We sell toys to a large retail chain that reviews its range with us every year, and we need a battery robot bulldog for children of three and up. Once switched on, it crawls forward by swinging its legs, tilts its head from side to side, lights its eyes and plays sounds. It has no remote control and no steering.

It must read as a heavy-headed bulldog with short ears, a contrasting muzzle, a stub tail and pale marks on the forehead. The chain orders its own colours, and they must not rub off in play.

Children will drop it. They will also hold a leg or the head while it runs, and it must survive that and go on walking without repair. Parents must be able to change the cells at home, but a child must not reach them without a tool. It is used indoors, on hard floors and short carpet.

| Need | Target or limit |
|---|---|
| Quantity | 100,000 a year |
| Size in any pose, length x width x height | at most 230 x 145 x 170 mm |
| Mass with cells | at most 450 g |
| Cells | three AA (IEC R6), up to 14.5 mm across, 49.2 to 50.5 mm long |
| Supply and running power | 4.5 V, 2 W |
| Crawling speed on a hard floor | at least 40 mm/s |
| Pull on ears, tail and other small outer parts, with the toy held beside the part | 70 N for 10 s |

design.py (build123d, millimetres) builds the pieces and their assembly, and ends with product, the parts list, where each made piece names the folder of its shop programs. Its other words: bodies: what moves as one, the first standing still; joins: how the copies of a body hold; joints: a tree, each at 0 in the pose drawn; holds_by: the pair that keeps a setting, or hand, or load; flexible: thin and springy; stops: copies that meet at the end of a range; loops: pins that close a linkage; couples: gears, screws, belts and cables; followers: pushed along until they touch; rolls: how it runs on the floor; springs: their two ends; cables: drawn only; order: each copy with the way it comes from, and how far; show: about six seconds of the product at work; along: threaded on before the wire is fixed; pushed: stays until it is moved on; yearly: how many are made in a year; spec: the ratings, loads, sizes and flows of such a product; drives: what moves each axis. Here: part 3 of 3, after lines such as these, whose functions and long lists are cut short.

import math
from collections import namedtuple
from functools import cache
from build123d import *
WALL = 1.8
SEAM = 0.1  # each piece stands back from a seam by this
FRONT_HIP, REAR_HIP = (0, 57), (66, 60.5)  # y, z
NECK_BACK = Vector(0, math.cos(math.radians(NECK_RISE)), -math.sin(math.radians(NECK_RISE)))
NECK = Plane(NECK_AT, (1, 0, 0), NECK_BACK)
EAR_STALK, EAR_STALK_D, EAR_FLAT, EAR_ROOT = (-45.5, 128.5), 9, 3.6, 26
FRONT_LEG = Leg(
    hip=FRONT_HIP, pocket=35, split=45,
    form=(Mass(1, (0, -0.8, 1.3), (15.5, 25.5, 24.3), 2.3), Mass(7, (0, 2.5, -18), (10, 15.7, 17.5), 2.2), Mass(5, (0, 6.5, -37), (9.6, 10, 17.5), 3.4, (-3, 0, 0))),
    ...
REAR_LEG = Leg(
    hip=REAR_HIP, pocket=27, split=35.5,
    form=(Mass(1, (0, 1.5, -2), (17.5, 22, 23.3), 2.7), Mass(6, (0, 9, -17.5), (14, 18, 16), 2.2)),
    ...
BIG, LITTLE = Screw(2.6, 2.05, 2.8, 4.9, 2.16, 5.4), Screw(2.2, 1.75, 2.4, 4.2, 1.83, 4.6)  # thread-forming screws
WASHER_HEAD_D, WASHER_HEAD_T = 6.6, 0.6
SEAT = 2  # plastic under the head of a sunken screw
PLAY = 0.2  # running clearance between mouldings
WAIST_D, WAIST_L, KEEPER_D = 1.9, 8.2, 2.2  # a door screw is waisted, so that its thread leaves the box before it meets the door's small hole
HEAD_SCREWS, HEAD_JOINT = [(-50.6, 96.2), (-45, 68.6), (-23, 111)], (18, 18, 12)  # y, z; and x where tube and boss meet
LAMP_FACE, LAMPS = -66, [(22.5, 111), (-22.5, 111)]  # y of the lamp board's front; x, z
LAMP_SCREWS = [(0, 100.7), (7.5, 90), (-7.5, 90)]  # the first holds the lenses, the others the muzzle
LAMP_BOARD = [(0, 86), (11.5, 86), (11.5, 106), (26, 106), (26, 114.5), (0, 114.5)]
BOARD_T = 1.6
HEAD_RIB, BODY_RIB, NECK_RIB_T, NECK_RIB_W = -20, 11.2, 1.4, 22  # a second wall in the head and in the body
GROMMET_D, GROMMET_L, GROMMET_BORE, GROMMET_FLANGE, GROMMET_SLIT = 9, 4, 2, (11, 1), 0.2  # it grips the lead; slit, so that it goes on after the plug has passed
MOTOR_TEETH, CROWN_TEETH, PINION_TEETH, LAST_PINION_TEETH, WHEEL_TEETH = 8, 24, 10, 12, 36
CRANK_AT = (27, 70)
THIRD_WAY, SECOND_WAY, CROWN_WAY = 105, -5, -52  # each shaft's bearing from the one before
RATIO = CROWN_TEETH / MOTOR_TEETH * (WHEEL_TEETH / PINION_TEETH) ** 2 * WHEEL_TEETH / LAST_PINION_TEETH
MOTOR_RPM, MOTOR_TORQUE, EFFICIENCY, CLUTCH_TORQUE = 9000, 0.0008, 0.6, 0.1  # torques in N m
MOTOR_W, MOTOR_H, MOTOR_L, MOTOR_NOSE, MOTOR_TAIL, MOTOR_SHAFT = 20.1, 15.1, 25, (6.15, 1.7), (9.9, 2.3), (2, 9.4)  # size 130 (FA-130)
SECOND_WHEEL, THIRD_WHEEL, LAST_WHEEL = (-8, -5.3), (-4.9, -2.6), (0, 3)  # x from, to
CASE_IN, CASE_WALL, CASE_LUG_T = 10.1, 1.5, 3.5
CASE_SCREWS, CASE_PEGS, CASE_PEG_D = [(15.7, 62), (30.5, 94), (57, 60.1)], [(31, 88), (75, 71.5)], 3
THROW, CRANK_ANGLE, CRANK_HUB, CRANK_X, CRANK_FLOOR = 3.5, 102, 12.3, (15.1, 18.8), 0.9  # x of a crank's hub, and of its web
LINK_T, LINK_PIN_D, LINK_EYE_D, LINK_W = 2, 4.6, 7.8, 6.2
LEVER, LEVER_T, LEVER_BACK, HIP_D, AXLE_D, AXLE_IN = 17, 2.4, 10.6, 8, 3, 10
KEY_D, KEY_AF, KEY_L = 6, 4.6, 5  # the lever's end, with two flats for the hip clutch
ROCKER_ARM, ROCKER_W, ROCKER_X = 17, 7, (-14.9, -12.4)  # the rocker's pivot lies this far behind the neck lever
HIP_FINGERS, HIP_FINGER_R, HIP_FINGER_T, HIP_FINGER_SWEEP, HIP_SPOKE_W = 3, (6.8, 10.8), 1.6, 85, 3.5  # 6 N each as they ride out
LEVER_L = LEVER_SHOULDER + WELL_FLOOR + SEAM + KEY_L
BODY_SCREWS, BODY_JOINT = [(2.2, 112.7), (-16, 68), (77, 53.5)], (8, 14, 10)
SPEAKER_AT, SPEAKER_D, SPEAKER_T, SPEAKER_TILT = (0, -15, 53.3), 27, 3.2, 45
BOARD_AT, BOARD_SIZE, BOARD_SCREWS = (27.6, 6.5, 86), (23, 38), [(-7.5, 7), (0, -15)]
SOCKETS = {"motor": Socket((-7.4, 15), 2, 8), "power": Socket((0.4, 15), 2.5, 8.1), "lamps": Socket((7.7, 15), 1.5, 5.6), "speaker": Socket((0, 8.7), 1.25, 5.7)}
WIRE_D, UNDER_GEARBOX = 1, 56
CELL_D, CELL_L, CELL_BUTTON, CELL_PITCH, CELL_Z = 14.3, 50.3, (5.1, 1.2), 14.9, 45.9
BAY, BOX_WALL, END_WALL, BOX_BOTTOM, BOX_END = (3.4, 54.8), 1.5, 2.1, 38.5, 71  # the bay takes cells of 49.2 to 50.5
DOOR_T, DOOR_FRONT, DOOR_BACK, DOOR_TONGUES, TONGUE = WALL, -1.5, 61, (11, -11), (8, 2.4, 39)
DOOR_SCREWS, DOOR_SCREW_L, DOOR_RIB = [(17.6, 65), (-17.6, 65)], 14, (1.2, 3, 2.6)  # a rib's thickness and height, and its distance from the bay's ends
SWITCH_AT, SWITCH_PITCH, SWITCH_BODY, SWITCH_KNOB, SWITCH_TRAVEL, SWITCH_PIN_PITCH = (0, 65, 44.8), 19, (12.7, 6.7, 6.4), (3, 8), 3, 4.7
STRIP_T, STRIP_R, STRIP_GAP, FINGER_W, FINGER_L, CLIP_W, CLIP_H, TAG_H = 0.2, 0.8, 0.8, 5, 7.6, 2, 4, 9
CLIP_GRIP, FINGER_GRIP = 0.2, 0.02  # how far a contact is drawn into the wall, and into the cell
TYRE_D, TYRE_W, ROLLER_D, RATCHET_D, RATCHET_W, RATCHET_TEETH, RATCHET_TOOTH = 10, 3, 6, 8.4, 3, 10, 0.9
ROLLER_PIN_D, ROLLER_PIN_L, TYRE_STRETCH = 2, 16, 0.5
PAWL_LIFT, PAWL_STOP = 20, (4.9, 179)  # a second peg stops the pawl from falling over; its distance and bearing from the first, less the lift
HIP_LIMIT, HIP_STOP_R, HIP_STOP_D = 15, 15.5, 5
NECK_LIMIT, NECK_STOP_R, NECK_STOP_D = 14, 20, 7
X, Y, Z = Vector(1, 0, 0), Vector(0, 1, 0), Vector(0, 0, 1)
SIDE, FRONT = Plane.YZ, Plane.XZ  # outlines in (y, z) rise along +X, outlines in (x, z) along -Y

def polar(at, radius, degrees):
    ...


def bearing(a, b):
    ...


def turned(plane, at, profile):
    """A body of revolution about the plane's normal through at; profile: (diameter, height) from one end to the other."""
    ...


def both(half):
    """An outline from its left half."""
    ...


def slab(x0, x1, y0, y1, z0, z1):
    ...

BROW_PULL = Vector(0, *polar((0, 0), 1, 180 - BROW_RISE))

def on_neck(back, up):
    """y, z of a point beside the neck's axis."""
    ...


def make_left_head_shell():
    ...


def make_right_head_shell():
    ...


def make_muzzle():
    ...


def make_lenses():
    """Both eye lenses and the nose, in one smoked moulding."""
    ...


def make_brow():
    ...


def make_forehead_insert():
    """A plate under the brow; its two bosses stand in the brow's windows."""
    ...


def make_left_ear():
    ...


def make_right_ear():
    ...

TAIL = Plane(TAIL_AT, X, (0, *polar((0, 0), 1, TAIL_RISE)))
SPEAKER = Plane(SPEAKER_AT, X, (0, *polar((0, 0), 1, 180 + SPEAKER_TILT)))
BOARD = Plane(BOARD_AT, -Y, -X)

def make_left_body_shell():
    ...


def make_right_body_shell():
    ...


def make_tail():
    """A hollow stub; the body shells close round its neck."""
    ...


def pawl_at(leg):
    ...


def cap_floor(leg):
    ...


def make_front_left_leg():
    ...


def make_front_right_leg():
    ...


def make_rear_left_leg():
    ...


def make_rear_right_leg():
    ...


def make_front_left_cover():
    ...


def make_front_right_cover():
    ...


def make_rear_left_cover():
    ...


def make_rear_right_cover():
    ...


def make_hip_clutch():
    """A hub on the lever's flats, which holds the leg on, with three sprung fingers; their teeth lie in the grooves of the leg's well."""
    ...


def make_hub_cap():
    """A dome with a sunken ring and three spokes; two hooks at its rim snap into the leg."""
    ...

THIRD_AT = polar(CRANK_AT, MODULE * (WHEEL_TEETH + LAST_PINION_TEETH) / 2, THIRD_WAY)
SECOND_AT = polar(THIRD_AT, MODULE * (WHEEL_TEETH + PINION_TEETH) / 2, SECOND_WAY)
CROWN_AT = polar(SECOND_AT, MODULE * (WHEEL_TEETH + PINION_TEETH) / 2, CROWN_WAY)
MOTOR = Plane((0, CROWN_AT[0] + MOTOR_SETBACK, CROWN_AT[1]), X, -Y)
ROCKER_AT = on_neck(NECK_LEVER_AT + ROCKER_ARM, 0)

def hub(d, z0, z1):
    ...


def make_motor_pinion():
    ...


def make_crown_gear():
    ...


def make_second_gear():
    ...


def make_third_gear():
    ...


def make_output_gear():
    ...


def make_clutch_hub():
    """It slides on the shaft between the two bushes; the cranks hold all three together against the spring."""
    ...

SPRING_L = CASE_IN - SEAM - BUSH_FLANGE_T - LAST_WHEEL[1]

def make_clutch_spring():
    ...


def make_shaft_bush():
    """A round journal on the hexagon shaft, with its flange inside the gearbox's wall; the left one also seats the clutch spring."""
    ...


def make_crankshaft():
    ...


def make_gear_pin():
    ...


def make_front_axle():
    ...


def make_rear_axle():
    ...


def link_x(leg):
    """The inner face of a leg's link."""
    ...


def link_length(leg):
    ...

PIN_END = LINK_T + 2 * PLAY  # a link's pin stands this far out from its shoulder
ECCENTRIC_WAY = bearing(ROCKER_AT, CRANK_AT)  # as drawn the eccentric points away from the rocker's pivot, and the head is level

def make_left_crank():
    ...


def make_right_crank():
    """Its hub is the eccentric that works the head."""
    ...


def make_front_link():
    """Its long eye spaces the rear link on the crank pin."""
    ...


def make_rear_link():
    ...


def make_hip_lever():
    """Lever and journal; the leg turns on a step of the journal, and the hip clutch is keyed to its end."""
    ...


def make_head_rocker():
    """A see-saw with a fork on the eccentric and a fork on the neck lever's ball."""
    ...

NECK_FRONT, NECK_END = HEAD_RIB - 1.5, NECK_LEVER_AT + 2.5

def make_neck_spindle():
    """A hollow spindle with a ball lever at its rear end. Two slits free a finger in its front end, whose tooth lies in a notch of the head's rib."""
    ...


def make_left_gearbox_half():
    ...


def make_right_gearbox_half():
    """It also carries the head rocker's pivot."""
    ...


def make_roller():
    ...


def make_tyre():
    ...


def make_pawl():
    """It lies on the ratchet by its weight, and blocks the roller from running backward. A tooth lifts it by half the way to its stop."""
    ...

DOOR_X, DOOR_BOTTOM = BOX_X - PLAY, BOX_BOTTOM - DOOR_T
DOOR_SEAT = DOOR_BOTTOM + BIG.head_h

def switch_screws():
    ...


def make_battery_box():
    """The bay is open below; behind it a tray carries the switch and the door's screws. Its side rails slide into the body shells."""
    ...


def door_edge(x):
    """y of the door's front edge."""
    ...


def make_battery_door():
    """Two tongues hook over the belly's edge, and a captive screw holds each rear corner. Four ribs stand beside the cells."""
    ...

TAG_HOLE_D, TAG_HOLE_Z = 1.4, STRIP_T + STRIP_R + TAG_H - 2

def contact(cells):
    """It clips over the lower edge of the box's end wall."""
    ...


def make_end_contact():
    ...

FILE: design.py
def make_bridge_contact():
    return contact(2)


def make_main_board():
    with BuildPart() as board:
        with BuildSketch():
            RectangleRounded(*BOARD_SIZE, 1)
            with Locations(*BOARD_SCREWS):
                Circle(LITTLE.clear / 2, mode=Mode.SUBTRACT)
        extrude(amount=BOARD_T)
    return board.part


LAMP_PLANE = Plane((0, LAMP_FACE + BOARD_T, 0), X, -Y)
LAMP_LEADS, LAMP_LEAD_D, LAMP_PADS = 2.54, 0.9, [(1.8, 110), (-1.8, 110)]


def make_lamp_board():
    with BuildPart() as board:
        with BuildSketch():
            Polygon(*both(LAMP_BOARD[1:-1]), align=None)
            with Locations(*LAMP_SCREWS):
                Circle(LITTLE.clear / 2, mode=Mode.SUBTRACT)
            with Locations(*((x + way * LAMP_LEADS / 2, z) for x, z in LAMPS for way in (1, -1))):
                Circle(LAMP_LEAD_D / 2, mode=Mode.SUBTRACT)
        extrude(amount=BOARD_T)
    return board.part

# ---------------------------------------------------------------- Bought parts

MOTOR_TAGS = [(x, 3.5, -MOTOR_L - 2) for x in (7, -7)]
SPEAKER_TAGS = [(x, 7, -SPEAKER_T / 2 - 1) for x in (5, 0)]
SWITCH_PINS = [(x, 0, SWITCH_BODY[2] + 3) for x in (SWITCH_PIN_PITCH, 0, -SWITCH_PIN_PITCH)]


def make_motor():
    with BuildPart() as case:
        with BuildSketch():
            Circle(MOTOR_W / 2)
            Rectangle(MOTOR_W, MOTOR_H, mode=Mode.INTERSECT)
        extrude(amount=-MOTOR_L)
        add([hub(MOTOR_NOSE[0], 0, MOTOR_NOSE[1]), hub(MOTOR_TAIL[0], -MOTOR_L - MOTOR_TAIL[1], -MOTOR_L)])
        add([slab(x - 0.2, x + 0.2, y - 1, y + 1, z, -MOTOR_L) for x, y, z in MOTOR_TAGS])
        add(hub(MOTOR_SHAFT[0] + 0.06, -MOTOR_L, MOTOR_NOSE[1]), mode=Mode.SUBTRACT)
        add(hub(MOTOR_H - 2, -MOTOR_L + 5, -3), mode=Mode.SUBTRACT)
    return case.part


def make_motor_rotor():
    with BuildPart() as rotor:
        add([hub(MOTOR_SHAFT[0], PLAY - MOTOR_L, MOTOR_SHAFT[1]), hub(MOTOR_H - 2.6, -MOTOR_L + 5 + SEAM, -3 - SEAM)])
    return rotor.part


def make_speaker():
    """Its cone faces +Z."""
    t = SPEAKER_T / 2
    with BuildPart() as speaker:
        add(turned(Plane.XY, (0, 0), [(13, -t - 2), (13, -t), (SPEAKER_D, -t), (SPEAKER_D, t), (SPEAKER_D - 4, t), (9, 0), (0, 0.8)]))
        add([slab(x - 1, x + 1, y - 0.3, y + 1.5, z, -t) for x, y, z in SPEAKER_TAGS])
    return speaker.part


def make_switch():
    """A 2 A slide switch with two ears: the knob hangs below its mounting plate."""
    (long, wide, high), knob = SWITCH_BODY, SWITCH_KNOB[0]
    with BuildPart() as switch:
        add([slab(-long / 2, long / 2, -wide / 2, wide / 2, 0, high), slab(-SWITCH_PITCH / 2 - 2.2, SWITCH_PITCH / 2 + 2.2, -wide / 2, wide / 2, 0, 0.5)])
        add([slab(x - 0.25, x + 0.25, -0.7, 0.7, high, z) for x, _, z in SWITCH_PINS])
        with Locations((SWITCH_PITCH / 2, 0), (-SWITCH_PITCH / 2, 0)):
            Hole(LITTLE.clear / 2)
        add([slab(-(knob + SWITCH_TRAVEL) / 2, (knob + SWITCH_TRAVEL) / 2, -knob / 2 - 0.05, knob / 2 + 0.05, 0, 1), slab(-4.6, 4.6, -2.2, 2.2, 0.5, 3.05)], mode=Mode.SUBTRACT)
    return switch.part


def make_switch_slider():
    knob, long = SWITCH_KNOB
    with BuildPart() as slider:
        add([slab(-knob / 2, knob / 2, -knob / 2, knob / 2, -long, 1), slab(-3, 3, -2.15, 2.15, 0.55, 3)])
    return slider.part


def make_cell():
    button_d, button_h = CELL_BUTTON
    top = CELL_L - button_h
    with BuildPart() as cell:
        add(turned(Plane.XY, (0, 0), [(CELL_D - 0.8, 0), (CELL_D, 0.5), (CELL_D, top - 0.5), (CELL_D - 0.8, top), (button_d, top), (button_d, CELL_L)]))
    return cell.part


def make_lamp():
    """A 3 mm LED with its leads cut short."""
    with BuildPart() as lamp:
        add([hub(3.8, 0, 1), hub(3, 1, 3.66), *(slab(x - 0.25, x + 0.25, -0.25, 0.25, -4, 0) for x in (LAMP_LEADS / 2, -LAMP_LEADS / 2))])
        with Locations((0, 0, 3.66)):
            Sphere(1.5)
    return lamp.part


def make_grommet():
    flange_d, flange_t = GROMMET_FLANGE
    with BuildPart() as grommet:
        add([hub(GROMMET_D, -GROMMET_L, 0), hub(flange_d, 0, flange_t)])
        Hole(GROMMET_BORE / 2)
        add(slab(-GROMMET_SLIT / 2, GROMMET_SLIT / 2, 0, flange_d, -GROMMET_L, flange_t), mode=Mode.SUBTRACT)
    return grommet.part


def make_roller_pin():
    with BuildPart() as pin:
        add(hub(ROLLER_PIN_D, 0, ROLLER_PIN_L))
        chamfer(pin.edges().filter_by(GeomType.CIRCLE), 0.2)
    return pin.part


def tapping_screw(screw, length, washer=False, captive=False):
    head = ([(WASHER_HEAD_D, 0), (WASHER_HEAD_D, WASHER_HEAD_T), (screw.head_d, WASHER_HEAD_T)] if washer else [(screw.head_d, 0)])
    shank = [(screw.d, -WAIST_L), (WAIST_D, -WAIST_L), (WAIST_D, 0)] if captive else [(screw.d, 0)]
    with BuildPart() as bolt:
        add(turned(Plane.XY, (0, 0), [(screw.d / 5, -length), (screw.d, 0.8 * screw.d - length), *shank, *head, (screw.head_d, 0.58 * screw.head_h), (screw.head_d * 2 / 3, screw.head_h)]))
        with Locations((0, 0, screw.head_h)):
            for turn in (0, 90):
                Box(screw.d, 0.5, 1.6, rotation=(0, 0, turn), mode=Mode.SUBTRACT)
    return bolt.part


# ---------------------------------------------------------------- Where the pieces lie


def on_x(at, x=0.0, angle=0.0, side=1):
    """A place at y, z for a piece whose own Z points out to that side."""
    return Pos(side * x, *at) * SIDE.location * Rot(0, 0, angle) * Rot(90 - 90 * side, 0, 0)


def crank_pin(side):
    return polar(CRANK_AT, side * THROW, CRANK_ANGLE)


def lever_angle(leg, side):
    """Where the link puts a leg's lever."""
    span, way = math.dist(leg.hip, crank_pin(side)), bearing(leg.hip, crank_pin(side))
    return way - math.degrees(math.acos((LEVER ** 2 + span ** 2 - link_length(leg) ** 2) / (2 * LEVER * span)))


def lever_pin(leg, side):
    return polar(leg.hip, LEVER, lever_angle(leg, side))


def leg_place(leg, side):
    return Pos(side * leg.split, *leg.hip) * Rot(lever_angle(leg, side) - leg.lever + leg.rest, 0, 0)


def link_place(leg, side):
    return on_x(crank_pin(side), link_x(leg), bearing(crank_pin(side), lever_pin(leg, side)), side)


def meshing(angle, count, way, mate):
    """The angle of a gear of mate teeth that lies that way from a gear of count teeth."""
    return way + 180 + 180 / mate - (angle - way) * count / mate


THIRD_ANGLE = meshing(CRANK_ANGLE, WHEEL_TEETH, THIRD_WAY, LAST_PINION_TEETH)
SECOND_ANGLE = meshing(THIRD_ANGLE, WHEEL_TEETH, SECOND_WAY, PINION_TEETH)
CROWN_ANGLE = meshing(SECOND_ANGLE, WHEEL_TEETH, CROWN_WAY, PINION_TEETH)
MOTOR_ANGLE = (180 - CROWN_ANGLE * CROWN_TEETH) / MOTOR_TEETH
LEGS = {"front left": (FRONT_LEG, 1), "front right": (FRONT_LEG, -1), "rear left": (REAR_LEG, 1), "rear right": (REAR_LEG, -1)}
SIDES = (1, -1)
BAY_MIDDLE = Pos(0, sum(BAY) / 2, 0)
LONG_SCREW, LEG_SCREW, BOARD_SCREW, LINK_SCREW = 10, 8, 6.5, 4.5


def contact_place(x, end):
    """end 0: on the box's front wall; end 1: on its rear wall."""
    return Pos(x, 0, BOX_BOTTOM) * BAY_MIDDLE * Rot(0, 0, 180 * end) * Pos(0, (BAY[0] - BAY[1] - END_WALL) / 2, 0)


def cell_place(k):
    """The outer cells point their plus poles to the rear, the middle one to the front."""
    return Pos(k * CELL_PITCH, 0, CELL_Z) * BAY_MIDDLE * Rot(-90 if k else 90, 0, 0) * Pos(0, 0, -CELL_L / 2)


if __name__ == "__main__":
    legs = LEGS.values()
    long_screw, leg_screw, board_screw = tapping_screw(BIG, LONG_SCREW), tapping_screw(LITTLE, LEG_SCREW), tapping_screw(LITTLE, BOARD_SCREW)
    link_screw = tapping_screw(LITTLE, LINK_SCREW, washer=True)
    door_screw = tapping_screw(BIG, DOOR_SCREW_L, captive=True)
    lever, hip_clutch, bush, gear_pin, cap = make_hip_lever(), make_hip_clutch(), make_shaft_bush(), make_gear_pin(), make_hub_cap()
    front_link, rear_link, roller, roller_pin, tyre, pawl = make_front_link(), make_rear_link(), make_roller(), make_roller_pin(), make_tyre(), make_pawl()
    end_contact, bridge_contact, cell, lamp = make_end_contact(), make_bridge_contact(), make_cell(), make_lamp()
    assembly = Compound(children=[
        Location() * make_left_body_shell(),  # Left body shell-1
        Location() * make_right_body_shell(),  # Right body shell-1
        *[on_x(at, SEAT - x, side=-1) * long_screw for at, x in zip(BODY_SCREWS, BODY_JOINT)],  # Body screw
        TAIL.location * make_tail(),  # Tail-1
        Location() * make_left_head_shell(),  # Left head shell-1
        Location() * make_right_head_shell(),  # Right head shell-1
        *[on_x(at, SEAT - x, side=-1) * long_screw for at, x in zip(HEAD_SCREWS, HEAD_JOINT)],  # Head screw
        Location() * make_muzzle(),  # Muzzle-1
        Location() * make_lenses(),  # Lenses-1
        Location() * make_brow(),  # Brow-1
        Location() * make_forehead_insert(),  # Forehead insert-1
        Location() * make_left_ear(),  # Left ear-1
        Location() * make_right_ear(),  # Right ear-1
        *[on_x(EAR_STALK, WALL - EAR_ROOT, side=-side) * long_screw for side in SIDES],  # Ear screw
        LAMP_PLANE.location * make_lamp_board(),  # Lamp board-1
        *[LAMP_PLANE.location * Pos(*at, BOARD_T) * lamp for at in LAMPS],  # Eye lamp
        *[LAMP_PLANE.location * Pos(*at) * Rot(180, 0, 0) * board_screw for at in LAMP_SCREWS],  # Lamp screw
        NECK.location * make_neck_spindle(),  # Neck spindle-1
        NECK.offset(NECK_END).location * make_grommet(),  # Neck grommet-1
        Location() * make_left_gearbox_half(),  # Left gearbox half-1
        Location() * make_right_gearbox_half(),  # Right gearbox half-1
        *[on_x(at, CASE_LUG_T, side=-1) * leg_screw for at in CASE_SCREWS],  # Gearbox screw
        MOTOR.location * make_motor(),  # Motor-1
        MOTOR.location * make_motor_rotor(),  # Motor rotor-1
        MOTOR.location * Rot(0, 0, MOTOR_ANGLE) * make_motor_pinion(),  # Motor pinion-1
        *[on_x(at) * gear_pin for at in (CROWN_AT, SECOND_AT, THIRD_AT)],  # Gear pin
        on_x(CROWN_AT, 0, CROWN_ANGLE) * make_crown_gear(),  # Crown gear-1
        on_x(SECOND_AT, 0, SECOND_ANGLE) * make_second_gear(),  # Second gear-1
        on_x(THIRD_AT, 0, THIRD_ANGLE) * make_third_gear(),  # Third gear-1
        on_x(CRANK_AT, 0, CRANK_ANGLE) * make_output_gear(),  # Output gear-1
        on_x(CRANK_AT, 0, CRANK_ANGLE) * make_clutch_hub(),  # Clutch hub-1
        on_x(CRANK_AT, LAST_WHEEL[1]) * make_clutch_spring(),  # Clutch spring-1
        on_x(CRANK_AT, 0, CRANK_ANGLE) * make_crankshaft(),  # Crankshaft-1
        *[on_x(CRANK_AT, CASE_IN - SEAM, CRANK_ANGLE, side) * bush for side in SIDES],  # Shaft bush
        on_x(CRANK_AT, 0, CRANK_ANGLE) * make_left_crank(),  # Left crank-1
        on_x(CRANK_AT, 0, CRANK_ANGLE + 180, -1) * make_right_crank(),  # Right crank-1
        on_x(ROCKER_AT) * make_head_rocker(),  # Head rocker-1
        on_x(ROCKER_AT, PLAY - ROCKER_X[0], side=-1) * link_screw,  # Rocker screw-1
        *[link_place(FRONT_LEG, side) * front_link for side in SIDES],  # Front link
        *[link_place(REAR_LEG, side) * rear_link for side in SIDES],  # Rear link
        *[on_x(crank_pin(side), link_x(FRONT_LEG) - PLAY + PIN_END, side=side) * link_screw for side in SIDES],  # Crank screw
        *[on_x(lever_pin(leg, side), link_x(leg) - PLAY + PIN_END, side=side) * link_screw for leg, side in legs],  # Lever screw
        *[on_x(leg.hip, leg.pocket - LEVER_BACK, lever_angle(leg, side), side) * lever for leg, side in legs],  # Hip lever
        on_x(FRONT_HIP) * make_front_axle(),  # Front axle-1
        on_x(REAR_HIP) * make_rear_axle(),  # Rear axle-1
        leg_place(FRONT_LEG, 1) * make_front_left_leg(),  # Front left leg-1
        leg_place(FRONT_LEG, 1) * make_front_left_cover(),  # Front left cover-1
        leg_place(FRONT_LEG, -1) * make_front_right_leg(),  # Front right leg-1
        leg_place(FRONT_LEG, -1) * make_front_right_cover(),  # Front right cover-1
        leg_place(REAR_LEG, 1) * make_rear_left_leg(),  # Rear left leg-1
        leg_place(REAR_LEG, 1) * make_rear_left_cover(),  # Rear left cover-1
        leg_place(REAR_LEG, -1) * make_rear_right_leg(),  # Rear right leg-1
        leg_place(REAR_LEG, -1) * make_rear_right_cover(),  # Rear right cover-1
        *[leg_place(leg, side) * on_x(at, SEAT, side=-side) * leg_screw for leg, side in legs for at in leg.screws],  # Leg screw
        *[on_x(leg.hip, leg.pocket - LEVER_BACK + LEVER_L - KEY_L, lever_angle(leg, side), side) * hip_clutch for leg, side in legs],  # Hip clutch
        *[on_x(leg.hip, leg.pocket - LEVER_BACK + LEVER_L + HIP_FINGER_T, side=side) * long_screw for leg, side in legs],  # Hip screw
        *[leg_place(leg, side) * on_x((0, 0), cap_floor(leg), 90 - 90 * side * leg.spoke, side) * cap for leg, side in legs],  # Hub cap
        *[leg_place(leg, side) * on_x(leg.roller, -ROLLER_PIN_L / 2) * roller_pin for leg, side in legs],  # Roller pin
        *[leg_place(leg, side) * on_x(leg.roller, 0, -leg.rest) * roller for leg, side in legs],  # Roller
        *[leg_place(leg, side) * on_x(leg.roller, way * (RATCHET_W + TYRE_W - PLAY) / 2) * tyre for leg, side in legs for way in SIDES],  # Tyre
        *[leg_place(leg, side) * on_x(pawl_at(leg), 0, -leg.rest) * pawl for leg, side in legs],  # Pawl
        Location() * make_battery_box(),  # Battery box-1
        Location() * make_battery_door(),  # Battery door-1
        *[Pos(*at, DOOR_SEAT) * Rot(180, 0, 0) * door_screw for at in DOOR_SCREWS],  # Door screw
        *[contact_place(x, end) * end_contact for x, end in ((CELL_PITCH, 0), (-CELL_PITCH, 1))],  # End contact
        *[contact_place(x, end) * bridge_contact for x, end in ((-CELL_PITCH / 2, 0), (CELL_PITCH / 2, 1))],  # Bridge contact
        *[cell_place(k) * cell for k in (1, 0, -1)],  # Cell
        Pos(SWITCH_AT) * make_switch(),  # Switch-1
        Pos(SWITCH_AT) * Pos(SWITCH_TRAVEL / 2, 0, 0) * make_switch_slider(),  # Switch slider-1
        *[Pos(*at, SWITCH_AT[2] + 0.5) * board_screw for at in switch_screws()],  # Switch screw
        SPEAKER.location * make_speaker(),  # Speaker-1
        BOARD.location * make_main_board(),  # Main board-1
        *[BOARD.location * Pos(*at, BOARD_T) * board_screw for at in BOARD_SCREWS],  # Board screw
    ])


# ---------------------------------------------------------------- Product

BLUE, GREY, PALE, BLACK, WHITE = "#1238e0 plastic", "#cfd0d6 plastic", "#d5e4f4 plastic", "#0c0c0e gloss plastic", "white plastic"
ACETAL = "acetal (POM)"
LEFT, RIGHT, UP, DOWN, AHEAD, BEHIND = [1, 0, 0], [-1, 0, 0], [0, 0, 1], [0, 0, -1], [0, -1, 0], [0, 1, 0]


def made(material, finish, *names):
    return {name: {"folder": name.lower().replace(" ", "_"), "material": material, "finish": finish} for name in names}


def bought(what, *names, **words):
    return {name: {"bought": what, **words} for name in names}


def copies(name, count):
    return [f"{name}-{k + 1}" for k in range(count)]


def point(place, at=(0, 0, 0)):
    return [round(v, 3) for v in (place * Pos(at)).position]


def hinge(name, on, at, axis=LEFT, **words):
    return {"name": name, "type": "hinge", "on": on, "moves": name, "at": list(at), "axis": list(axis), **words}


def put(what, way=None, travel=40, **words):
    return {"put": what.split(", ") if isinstance(what, str) else what, **({"from": list(way), "travel": travel} if way else {}), **words}


def link_name(k):
    return f"{'Front' if k < 2 else 'Rear'} link-{k % 2 + 1}"


def swing(leg, side):
    return [round(leg.lever - lever_angle(leg, side) + way * HIP_LIMIT, 1) for way in (-1, 1)]


def leg_steps(k, name, side):
    inward, title = RIGHT if side > 0 else LEFT, name.capitalize()
    wheel = [put(f"Roller-{k}"), put(f"Tyre-{2 * k - 1}", LEFT, 10), put(f"Tyre-{2 * k}", RIGHT, 10)]
    return [{"group": f"{name} roller", "steps": wheel},
            {"group": f"{name} leg", "steps": [put(f"{title} leg-1"), put(f"Roller pin-{k}", inward), put(f"@{name} roller", inward), put(f"Pawl-{k}", inward),
                                               put(f"{title} cover-1", inward), put(f"Leg screw-{2 * k - 1}, Leg screw-{2 * k}", inward)]}]


def lead(colour, *through):
    """28 AWG hook-up wire through these places and directions; a third word names a body other than the frame."""
    return {"d": WIRE_D, "finish": f"{colour} plastic", "through": [[(*body, "body")[0], [round(v, 2) for v in at], list(way)] for at, way, *body in through]}


def plug(socket, pole):
    """Where a wire leaves its plug on the main board; pole 1 is the plus."""
    (u, v), pitch, height = SOCKETS[socket]
    return point(BOARD.location, (u - pole * pitch / 2, v, BOARD_T + height)), RIGHT


def tag(x, end):
    return point(contact_place(x, end), (0, (CLIP_GRIP - END_WALL) / 2 - STRIP_T, TAG_HOLE_Z))


def motor_wire(pole):
    x, y, z = point(MOTOR.location, MOTOR_TAGS[pole > 0])
    return plug("motor", pole), ((12 + pole, 21, 101), BEHIND), ((3 * -pole + 6, 50, 91.5), (0, 1, -0.3)), ((x, 72, 85), (0, 1, -0.3)), ((x, y - 0.7, z + 1), DOWN)


def speaker_wire(pole):
    x, y, z = point(SPEAKER.location, SPEAKER_TAGS[pole > 0])
    return plug("speaker", pole), ((10.5, pole + 3, 88), DOWN), ((x + 6, pole - 5, 70), (-0.5, -0.4, -0.8)), ((x, y, z), (0, -1, -0.3))


def lamp_wire(pole):
    x, z = LAMP_PADS[pole > 0]
    at = lambda t: (math.copysign(WIRE_D / 2, x), *on_neck(t, 0))
    return (plug("lamps", pole), ((4 + x, 6, 92), (-0.3, 0.3, -0.9)), (at(NECK_END + 2), -NECK_BACK, "head"), (at(NECK_FRONT + 1), -NECK_BACK, "head"),
            ((x, -52, 105.5), (0, -1, 0.6), "head"), ((x, LAMP_FACE + BOARD_T, z), AHEAD, "head"))


SWITCH_NAME = f"slide switch, single pole, ears at {SWITCH_PITCH} mm, 30 V 2 A"
PULL_TEST = 70  # N, on all that a child could pull off
STRIDE = round(2 * (2 * THROW / LEVER * FRONT_HIP[1] - math.pi * TYRE_D / RATCHET_TEETH))  # in a turn of the crank: two strokes of the front paws, each less a ratchet tooth
NUMBERED = [(k + 1, name, leg, side) for k, (name, (leg, side)) in enumerate(LEGS.items())]

product = {
    "name": "Crawling robot bulldog",
    "yearly": 100000,
    "pieces": {
        **made("ABS", BLUE, "Left body shell", "Right body shell", "Left head shell", "Right head shell", "Brow", "Battery box", "Battery door",
               *(f"{name.capitalize()} {half}" for name in LEGS for half in ("leg", "cover"))),
        **made("ABS", GREY, "Muzzle"),
        **made("ABS", PALE, "Forehead insert"),
        **made("ABS", BLACK, "Left ear", "Right ear", "Tail", "Hub cap"),
        **made("PC", "#0c0c12 smoked plastic", "Lenses"),
        **made("ABS", WHITE, "Left gearbox half", "Right gearbox half"),
        **made(ACETAL, WHITE, "Motor pinion", "Second gear", "Output gear", "Shaft bush", "Left crank", "Right crank", "Hip lever", "Neck spindle", "Roller"),
        "Hip clutch": {**made(ACETAL, WHITE, "Hip clutch")["Hip clutch"], "flexible": True},
        **made("PA6", "#e8dfc0 plastic", "Crown gear", "Third gear", "Clutch hub", "Front link", "Rear link", "Head rocker", "Pawl"),
        **made("TPE", "black rubber", "Tyre"),
        **made("stainless steel 304", "stainless steel", "Crankshaft", "Gear pin", "Front axle", "Rear axle"),
        **made("spring steel", "spring steel", "Clutch spring"),
        **{name: {**piece, "flexible": True} for name, piece in made("spring steel", "nickel", "End contact", "Bridge contact").items()},
        **made("FR4", "green", "Main board", "Lamp board"),
        **bought(f"TAPPING {BIG.d}x{LONG_SCREW}", "Body screw", "Head screw", "Ear screw", "Hip screw"),
        **bought(f"captive pan-head screw for plastics {BIG.d} x {DOOR_SCREW_L}", "Door screw", material="steel", finish="zinc steel", grams=0.6,
                 threads=[{"male": True, "d": BIG.d, "pitch": -1.2, "from": [0, 0, -WAIST_L], "to": [0, 0, -DOOR_SCREW_L]}]),
        **bought(f"TAPPING {LITTLE.d}x{LEG_SCREW}", "Leg screw", "Gearbox screw"),
        **bought(f"TAPPING {LITTLE.d}x{BOARD_SCREW}", "Board screw", "Lamp screw", "Switch screw"),
        **bought(f"washer-head screw for plastics {LITTLE.d} x {LINK_SCREW}", "Crank screw", "Lever screw", "Rocker screw", material="steel", finish="zinc steel", grams=0.35,
                 threads=[{"male": True, "d": LITTLE.d, "pitch": -1, "from": [0, 0, 0], "to": [0, 0, -LINK_SCREW]}]),
        **bought(f"ISO2338 {ROLLER_PIN_D}x{ROLLER_PIN_L}", "Roller pin"),
        **bought(f"slit rubber cable grommet {GROMMET_D} x {GROMMET_BORE}", "Neck grommet", material="TPE", finish="black rubber", grams=0.4),
        **bought("CELL AA", "Cell"),
        **bought("LED 3", "Eye lamp", finish="#2060ff clear"),
        **bought("brushed DC motor, size 130, 4.5 V 1.5 W, knurled shaft, with suppression capacitor", "Motor", material="steel", finish="zinc steel", grams=11),
        **bought("brushed DC motor, size 130, 4.5 V 1.5 W, knurled shaft, with suppression capacitor", "Motor rotor", material="steel", finish="steel", grams=6),
        **bought("speaker 27 mm 8 ohm 0.25 W", "Speaker", material="steel", finish="black plastic", grams=5),
        **bought(SWITCH_NAME, "Switch", material="steel", finish="zinc steel", grams=1.3),
        **bought(SWITCH_NAME, "Switch slider", material="PA6", finish="black plastic", grams=0.1),
    },
    "bodies": {
        "body": ["Left body shell-1"],
        "head": ["Left head shell-1", "Right head shell-1", "Muzzle-1", "Lenses-1", "Brow-1", "Forehead insert-1", "Left ear-1", "Right ear-1", "Lamp board-1", "Neck spindle-1", "Neck grommet-1",
                 *copies("Head screw", 3), *copies("Ear screw", 2), *copies("Eye lamp", 2), *copies("Lamp screw", 3)],
        "crank": ["Crankshaft-1", "Output gear-1", "Clutch hub-1", "Clutch spring-1", "Left crank-1", "Right crank-1", *copies("Shaft bush", 2), *copies("Crank screw", 2)],
        "third gear": ["Third gear-1"], "second gear": ["Second gear-1"], "crown gear": ["Crown gear-1"], "rotor": ["Motor rotor-1", "Motor pinion-1"],
        "rocker": ["Head rocker-1"], "power": ["Switch slider-1"],
        **{f"{name} leg": [f"{name.capitalize()} leg-1", f"{name.capitalize()} cover-1", f"Leg screw-{2 * k - 1}", f"Leg screw-{2 * k}",
                           *(f"{piece}-{k}" for piece in ("Hip lever", "Lever screw", "Hip clutch", "Hip screw", "Hub cap", "Roller pin"))] for k, name, leg, side in NUMBERED},
        **{f"{name} link": [link_name(k - 1)] for k, name, leg, side in NUMBERED},
        **{f"{name} roller": [f"Roller-{k}", f"Tyre-{2 * k - 1}", f"Tyre-{2 * k}"] for k, name, leg, side in NUMBERED},
        **{f"{name} pawl": [f"Pawl-{k}"] for k, name, leg, side in NUMBERED},
    },
    "joins": [
        ["Motor pinion-1", "Motor rotor-1", "press"],
        *([piece, "Crankshaft-1", "press"] for piece in ("Left crank-1", "Right crank-1")),
        ["Forehead insert-1", "Brow-1", "glue"],
        ["Neck grommet-1", "Neck spindle-1", "press"],
        *([lamp, "Lamp board-1", "solder"] for lamp in copies("Eye lamp", 2)),
        *([strip, "Battery box-1", "clamp"] for strip in (*copies("End contact", 2), *copies("Bridge contact", 2))),
        *([f"Hub cap-{k}", f"{name.capitalize()} leg-1", "snap"] for k, name, leg, side in NUMBERED),
        *([f"Tyre-{k + 1}", f"Roller-{k // 2 + 1}", "press"] for k in range(8)),
    ],
    # The cranks set the travel: 25 degrees in all at the front hips, 24 at the rear hips and 25 at the neck. The ranges end at the stop pegs, a little beyond it.
    "joints": [
        hinge("crank", "body", (0, *CRANK_AT)),
        hinge("third gear", "body", (0, *THIRD_AT)), hinge("second gear", "body", (0, *SECOND_AT)), hinge("crown gear", "body", (0, *CROWN_AT)),
        hinge("rotor", "body", MOTOR.origin, BEHIND),
        hinge("rocker", "body", (sum(ROCKER_X) / 2, *ROCKER_AT), range=[-11, 11]),
        hinge("head", "body", NECK.offset(BODY_RIB / 2).origin, NECK_BACK, range=[-NECK_LIMIT, NECK_LIMIT]),
        *(hinge(f"{name} leg", "body", (side * (leg.pocket - 4), *leg.hip), range=swing(leg, side)) for k, name, leg, side in NUMBERED),
        *(hinge(f"{name} link", "crank", point(link_place(leg, side), (0, 0, LINK_T / 2))) for k, name, leg, side in NUMBERED),
        *(hinge(f"{name} roller", f"{name} leg", point(leg_place(leg, side), (0, *leg.roller))) for k, name, leg, side in NUMBERED),
        *(hinge(f"{name} pawl", f"{name} leg", point(leg_place(leg, side), (0, *pawl_at(leg))), range=[-PAWL_LIFT, 2]) for k, name, leg, side in NUMBERED),
        {"name": "power", "type": "slide", "on": "body", "moves": "power", "at": list(SWITCH_AT), "axis": LEFT, "range": [-SWITCH_TRAVEL, 0], "holds_by": ["Switch-1", "Switch slider-1"]},
    ],
    "stops": [{"joint": "power", "at": end, "between": ["Switch slider-1", "Switch-1"]} for end in (-SWITCH_TRAVEL, 0)]
             + [{"joint": "head", "at": way * NECK_LIMIT, "between": [f"{name} head shell-1", f"{name} body shell-1"]} for way, name in ((1, "Right"), (-1, "Left"))]
             + [{"joint": f"{name} pawl", "at": -PAWL_LIFT, "between": [f"Pawl-{k}", f"{name.capitalize()} leg-1"]} for k, name, leg, side in NUMBERED],
    "loops": [
        *({"between": [f"{name} link", f"{name} leg"], "at": point(link_place(leg, side), (link_length(leg), 0, LINK_T / 2)), "axis": LEFT} for k, name, leg, side in NUMBERED),
        {"between": ["rocker", "crank"], "type": "slot", "at": [sum(ROCKER_X) / 2, *polar(CRANK_AT, THROW, ECCENTRIC_WAY)], "axis": LEFT, "along": [0, *polar((0, 0), 1, ECCENTRIC_WAY)]},
    ],
    "couples": [
        {"follows": "third gear", "drive": "crank", "ratio": -WHEEL_TEETH / LAST_PINION_TEETH, "between": ["Third gear-1", "Output gear-1"]},
        {"follows": "second gear", "drive": "third gear", "ratio": -WHEEL_TEETH / PINION_TEETH, "between": ["Second gear-1", "Third gear-1"]},
        {"follows": "crown gear", "drive": "second gear", "ratio": -WHEEL_TEETH / PINION_TEETH, "between": ["Crown gear-1", "Second gear-1"]},
        {"follows": "rotor", "drive": "crown gear", "ratio": CROWN_TEETH / MOTOR_TEETH, "between": ["Motor pinion-1", "Crown gear-1"]},
    ],
    "followers": [{"joint": "head", "between": ["Neck spindle-1", "Head rocker-1"], "pushed": True},
                  *({"joint": f"{name} pawl", "between": [f"Pawl-{k}", f"Roller-{k}"], "toward": 1} for k, name, leg, side in NUMBERED)],
    "rolls": {"along": AHEAD, "wheels": [[f"{name} roller", f"Tyre-{2 * k - 1}", f"Tyre-{2 * k}"] for k, name, leg, side in NUMBERED]},
    "springs": [{"copy": "Clutch spring-1", "from": ["crank", [LAST_WHEEL[1], *CRANK_AT]], "to": ["crank", [LAST_WHEEL[1] + SPRING_L, *CRANK_AT]]}],
    "drives": [{"joint": "crank", "by": ["Motor-1", "Motor rotor-1"], "rated": round(MOTOR_TORQUE * RATIO * EFFICIENCY, 3), "peak": CLUTCH_TORQUE, "speed": round(6 * MOTOR_RPM / RATIO)}],
    # One rail: 4.5 V from three AA cells, 0.45 A running and 1 A at the start, through the 2 A slide switch (the only stop) and, on the main board,
    # a 2 A diode against reversed cells and a 0.75 A resettable fuse.
    # Cells: socket J1 (EH, 3 A). Motor: MOSFET Q1, socket J2 (PH, 2 A). Speaker: transistor Q2 and 12 ohms, socket J3 (PicoBlade, 1 A).
    # Eye lamps: an output of the voice chip, socket J4 (ZH, 1 A), through the neck. No sensor, brake or fan.
    "cables": [
        lead("red", (tag(-CELL_PITCH, 1), (0.3, 0.3, 0.9)), ((-9, 60, 53), (0.8, 0.2, 0.5)), (point(Pos(SWITCH_AT), SWITCH_PINS[1]), (0.5, 0.6, -0.6))),
        lead("red", plug("power", 1), ((13.5, 8, 94), DOWN), ((13.5, 9, 64), DOWN), ((13.5, 18, UNDER_GEARBOX), BEHIND), ((12, 54, UNDER_GEARBOX), (-0.3, 1, 0)),
             (point(Pos(SWITCH_AT), SWITCH_PINS[0]), (-0.5, 0.6, -0.6))),
        lead("black", plug("power", -1), ((13.5, 5.5, 94), DOWN), ((CELL_PITCH, 3, 72), (0, -0.4, -0.9)), ((CELL_PITCH, -3.5, 57), DOWN), (tag(CELL_PITCH, 0), (0, 0.5, -0.8))),
        *(lead(colour, *way(pole)) for way, colours in ((motor_wire, ("red", "black")), (speaker_wire, ("yellow", "yellow")), (lamp_wire, ("white", "blue"))) for pole, colour in zip(SIDES, colours)),
    ],

    "order": [
        {"group": "rotor", "steps": [put("Motor-1, Motor rotor-1"), put("Motor pinion-1", AHEAD, 10)]},
        {"group": "clutch", "steps": [put("Crankshaft-1"), put("Clutch hub-1", RIGHT), put("Output gear-1", LEFT), put("Clutch spring-1", LEFT), put("Shaft bush-1", LEFT)]},
        {"group": "drive", "steps": [
            put("Right gearbox half-1"), put("Shaft bush-2", LEFT), put(copies("Gear pin", 3), LEFT), put("Second gear-1", LEFT), put("Crown gear-1", LEFT), put("Third gear-1", LEFT), put("@clutch", LEFT), put("@rotor", LEFT),
            put("Left gearbox half-1", LEFT), put(copies("Gearbox screw", 3), RIGHT), put("Head rocker-1", RIGHT), put("Rocker screw-1", RIGHT),
            put("Left crank-1", LEFT), put("Right crank-1", RIGHT), put("Front axle-1, Rear axle-1", LEFT, 70), put("Hip lever-1, Hip lever-3", LEFT),
            put("Rear link-1", LEFT), put("Front link-1", LEFT), put("Crank screw-1, Lever screw-1, Lever screw-3", LEFT)]},
        {"group": "battery box", "steps": [put("Battery box-1"), put([*copies("End contact", 2), *copies("Bridge contact", 2)], DOWN), put("Switch-1, Switch slider-1", UP), put(copies("Switch screw", 2), UP)]},
        {"group": "lamps", "steps": [put("Lamp board-1"), put(copies("Eye lamp", 2), AHEAD, 10)]},
        {"group": "brow", "steps": [put("Brow-1"), put("Forehead insert-1", -BROW_PULL, 60)]},
        {"group": "face", "steps": [put("Muzzle-1"), put("Lenses-1", UP), put("@lamps", path=[[0, 4.5, 0], [0, 0, 50]]), put(copies("Lamp screw", 3), BEHIND), put("@brow", UP)]},
        {"group": "right head shell", "steps": [put("Right head shell-1"), put("Right ear-1", RIGHT), put("Ear screw-2", LEFT)]},
        {"group": "head", "steps": [put("Left head shell-1"), put("Left ear-1", LEFT), put("Ear screw-1", RIGHT), put("@face", RIGHT, 90), put("Neck spindle-1", RIGHT),
                                    put("@right head shell", RIGHT, 70), put(copies("Head screw", 3), RIGHT, 80), put("Neck grommet-1", NECK_BACK, 10)]},
        *(step for k, name, leg, side in NUMBERED for step in leg_steps(k, name, side)),
        put("Left body shell-1"), put("Main board-1", RIGHT), put(copies("Board screw", 2), RIGHT), put("Speaker-1", RIGHT), put("Tail-1", RIGHT), put("@head", RIGHT, 110),
        put("@drive", RIGHT, 110), put("@battery box", RIGHT, 80), put("Hip lever-2, Hip lever-4", RIGHT), put("Rear link-2", RIGHT), put("Front link-2", RIGHT),
        put("Crank screw-2, Lever screw-2, Lever screw-4", RIGHT), put("Right body shell-1", RIGHT, 80), put(copies("Body screw", 3), RIGHT, 70),
        *(put(what, [side, 0, 0]) for k, name, leg, side in NUMBERED for what in (f"@{name} leg", f"Hip clutch-{k}", f"Hip screw-{k}", f"Hub cap-{k}")),
        put(copies("Cell", 3), DOWN),
        put("Battery door-1", path=[[0, 1.5, -3], [0, 0, -30]], turn={"at": [0, door_edge(DOOR_TONGUES[0]), DOOR_BOTTOM], "axis": LEFT, "angle": -30}), put(copies("Door screw", 2), DOWN),
    ],
    "show": [{"move": {"power": -SWITCH_TRAVEL}, "seconds": 0.3}, {"move": {"power": 0}, "seconds": 0.3}, {"light": True, "seconds": 0.6}, {"move": {"crank": 6 * 360, "roll": 6 * STRIDE}, "seconds": 4.7, "steady": True}],
    "spec": {"grams": 395, "volts": 4.5, "watts": 2,
             "loads": [{"on": piece, "newtons": PULL_TEST, "way": list(way)} for piece, way in (("Left ear-1", LEFT), ("Right ear-1", RIGHT), ("Tail-1", TAIL.z_dir), ("Hub cap-1", LEFT))]},
}
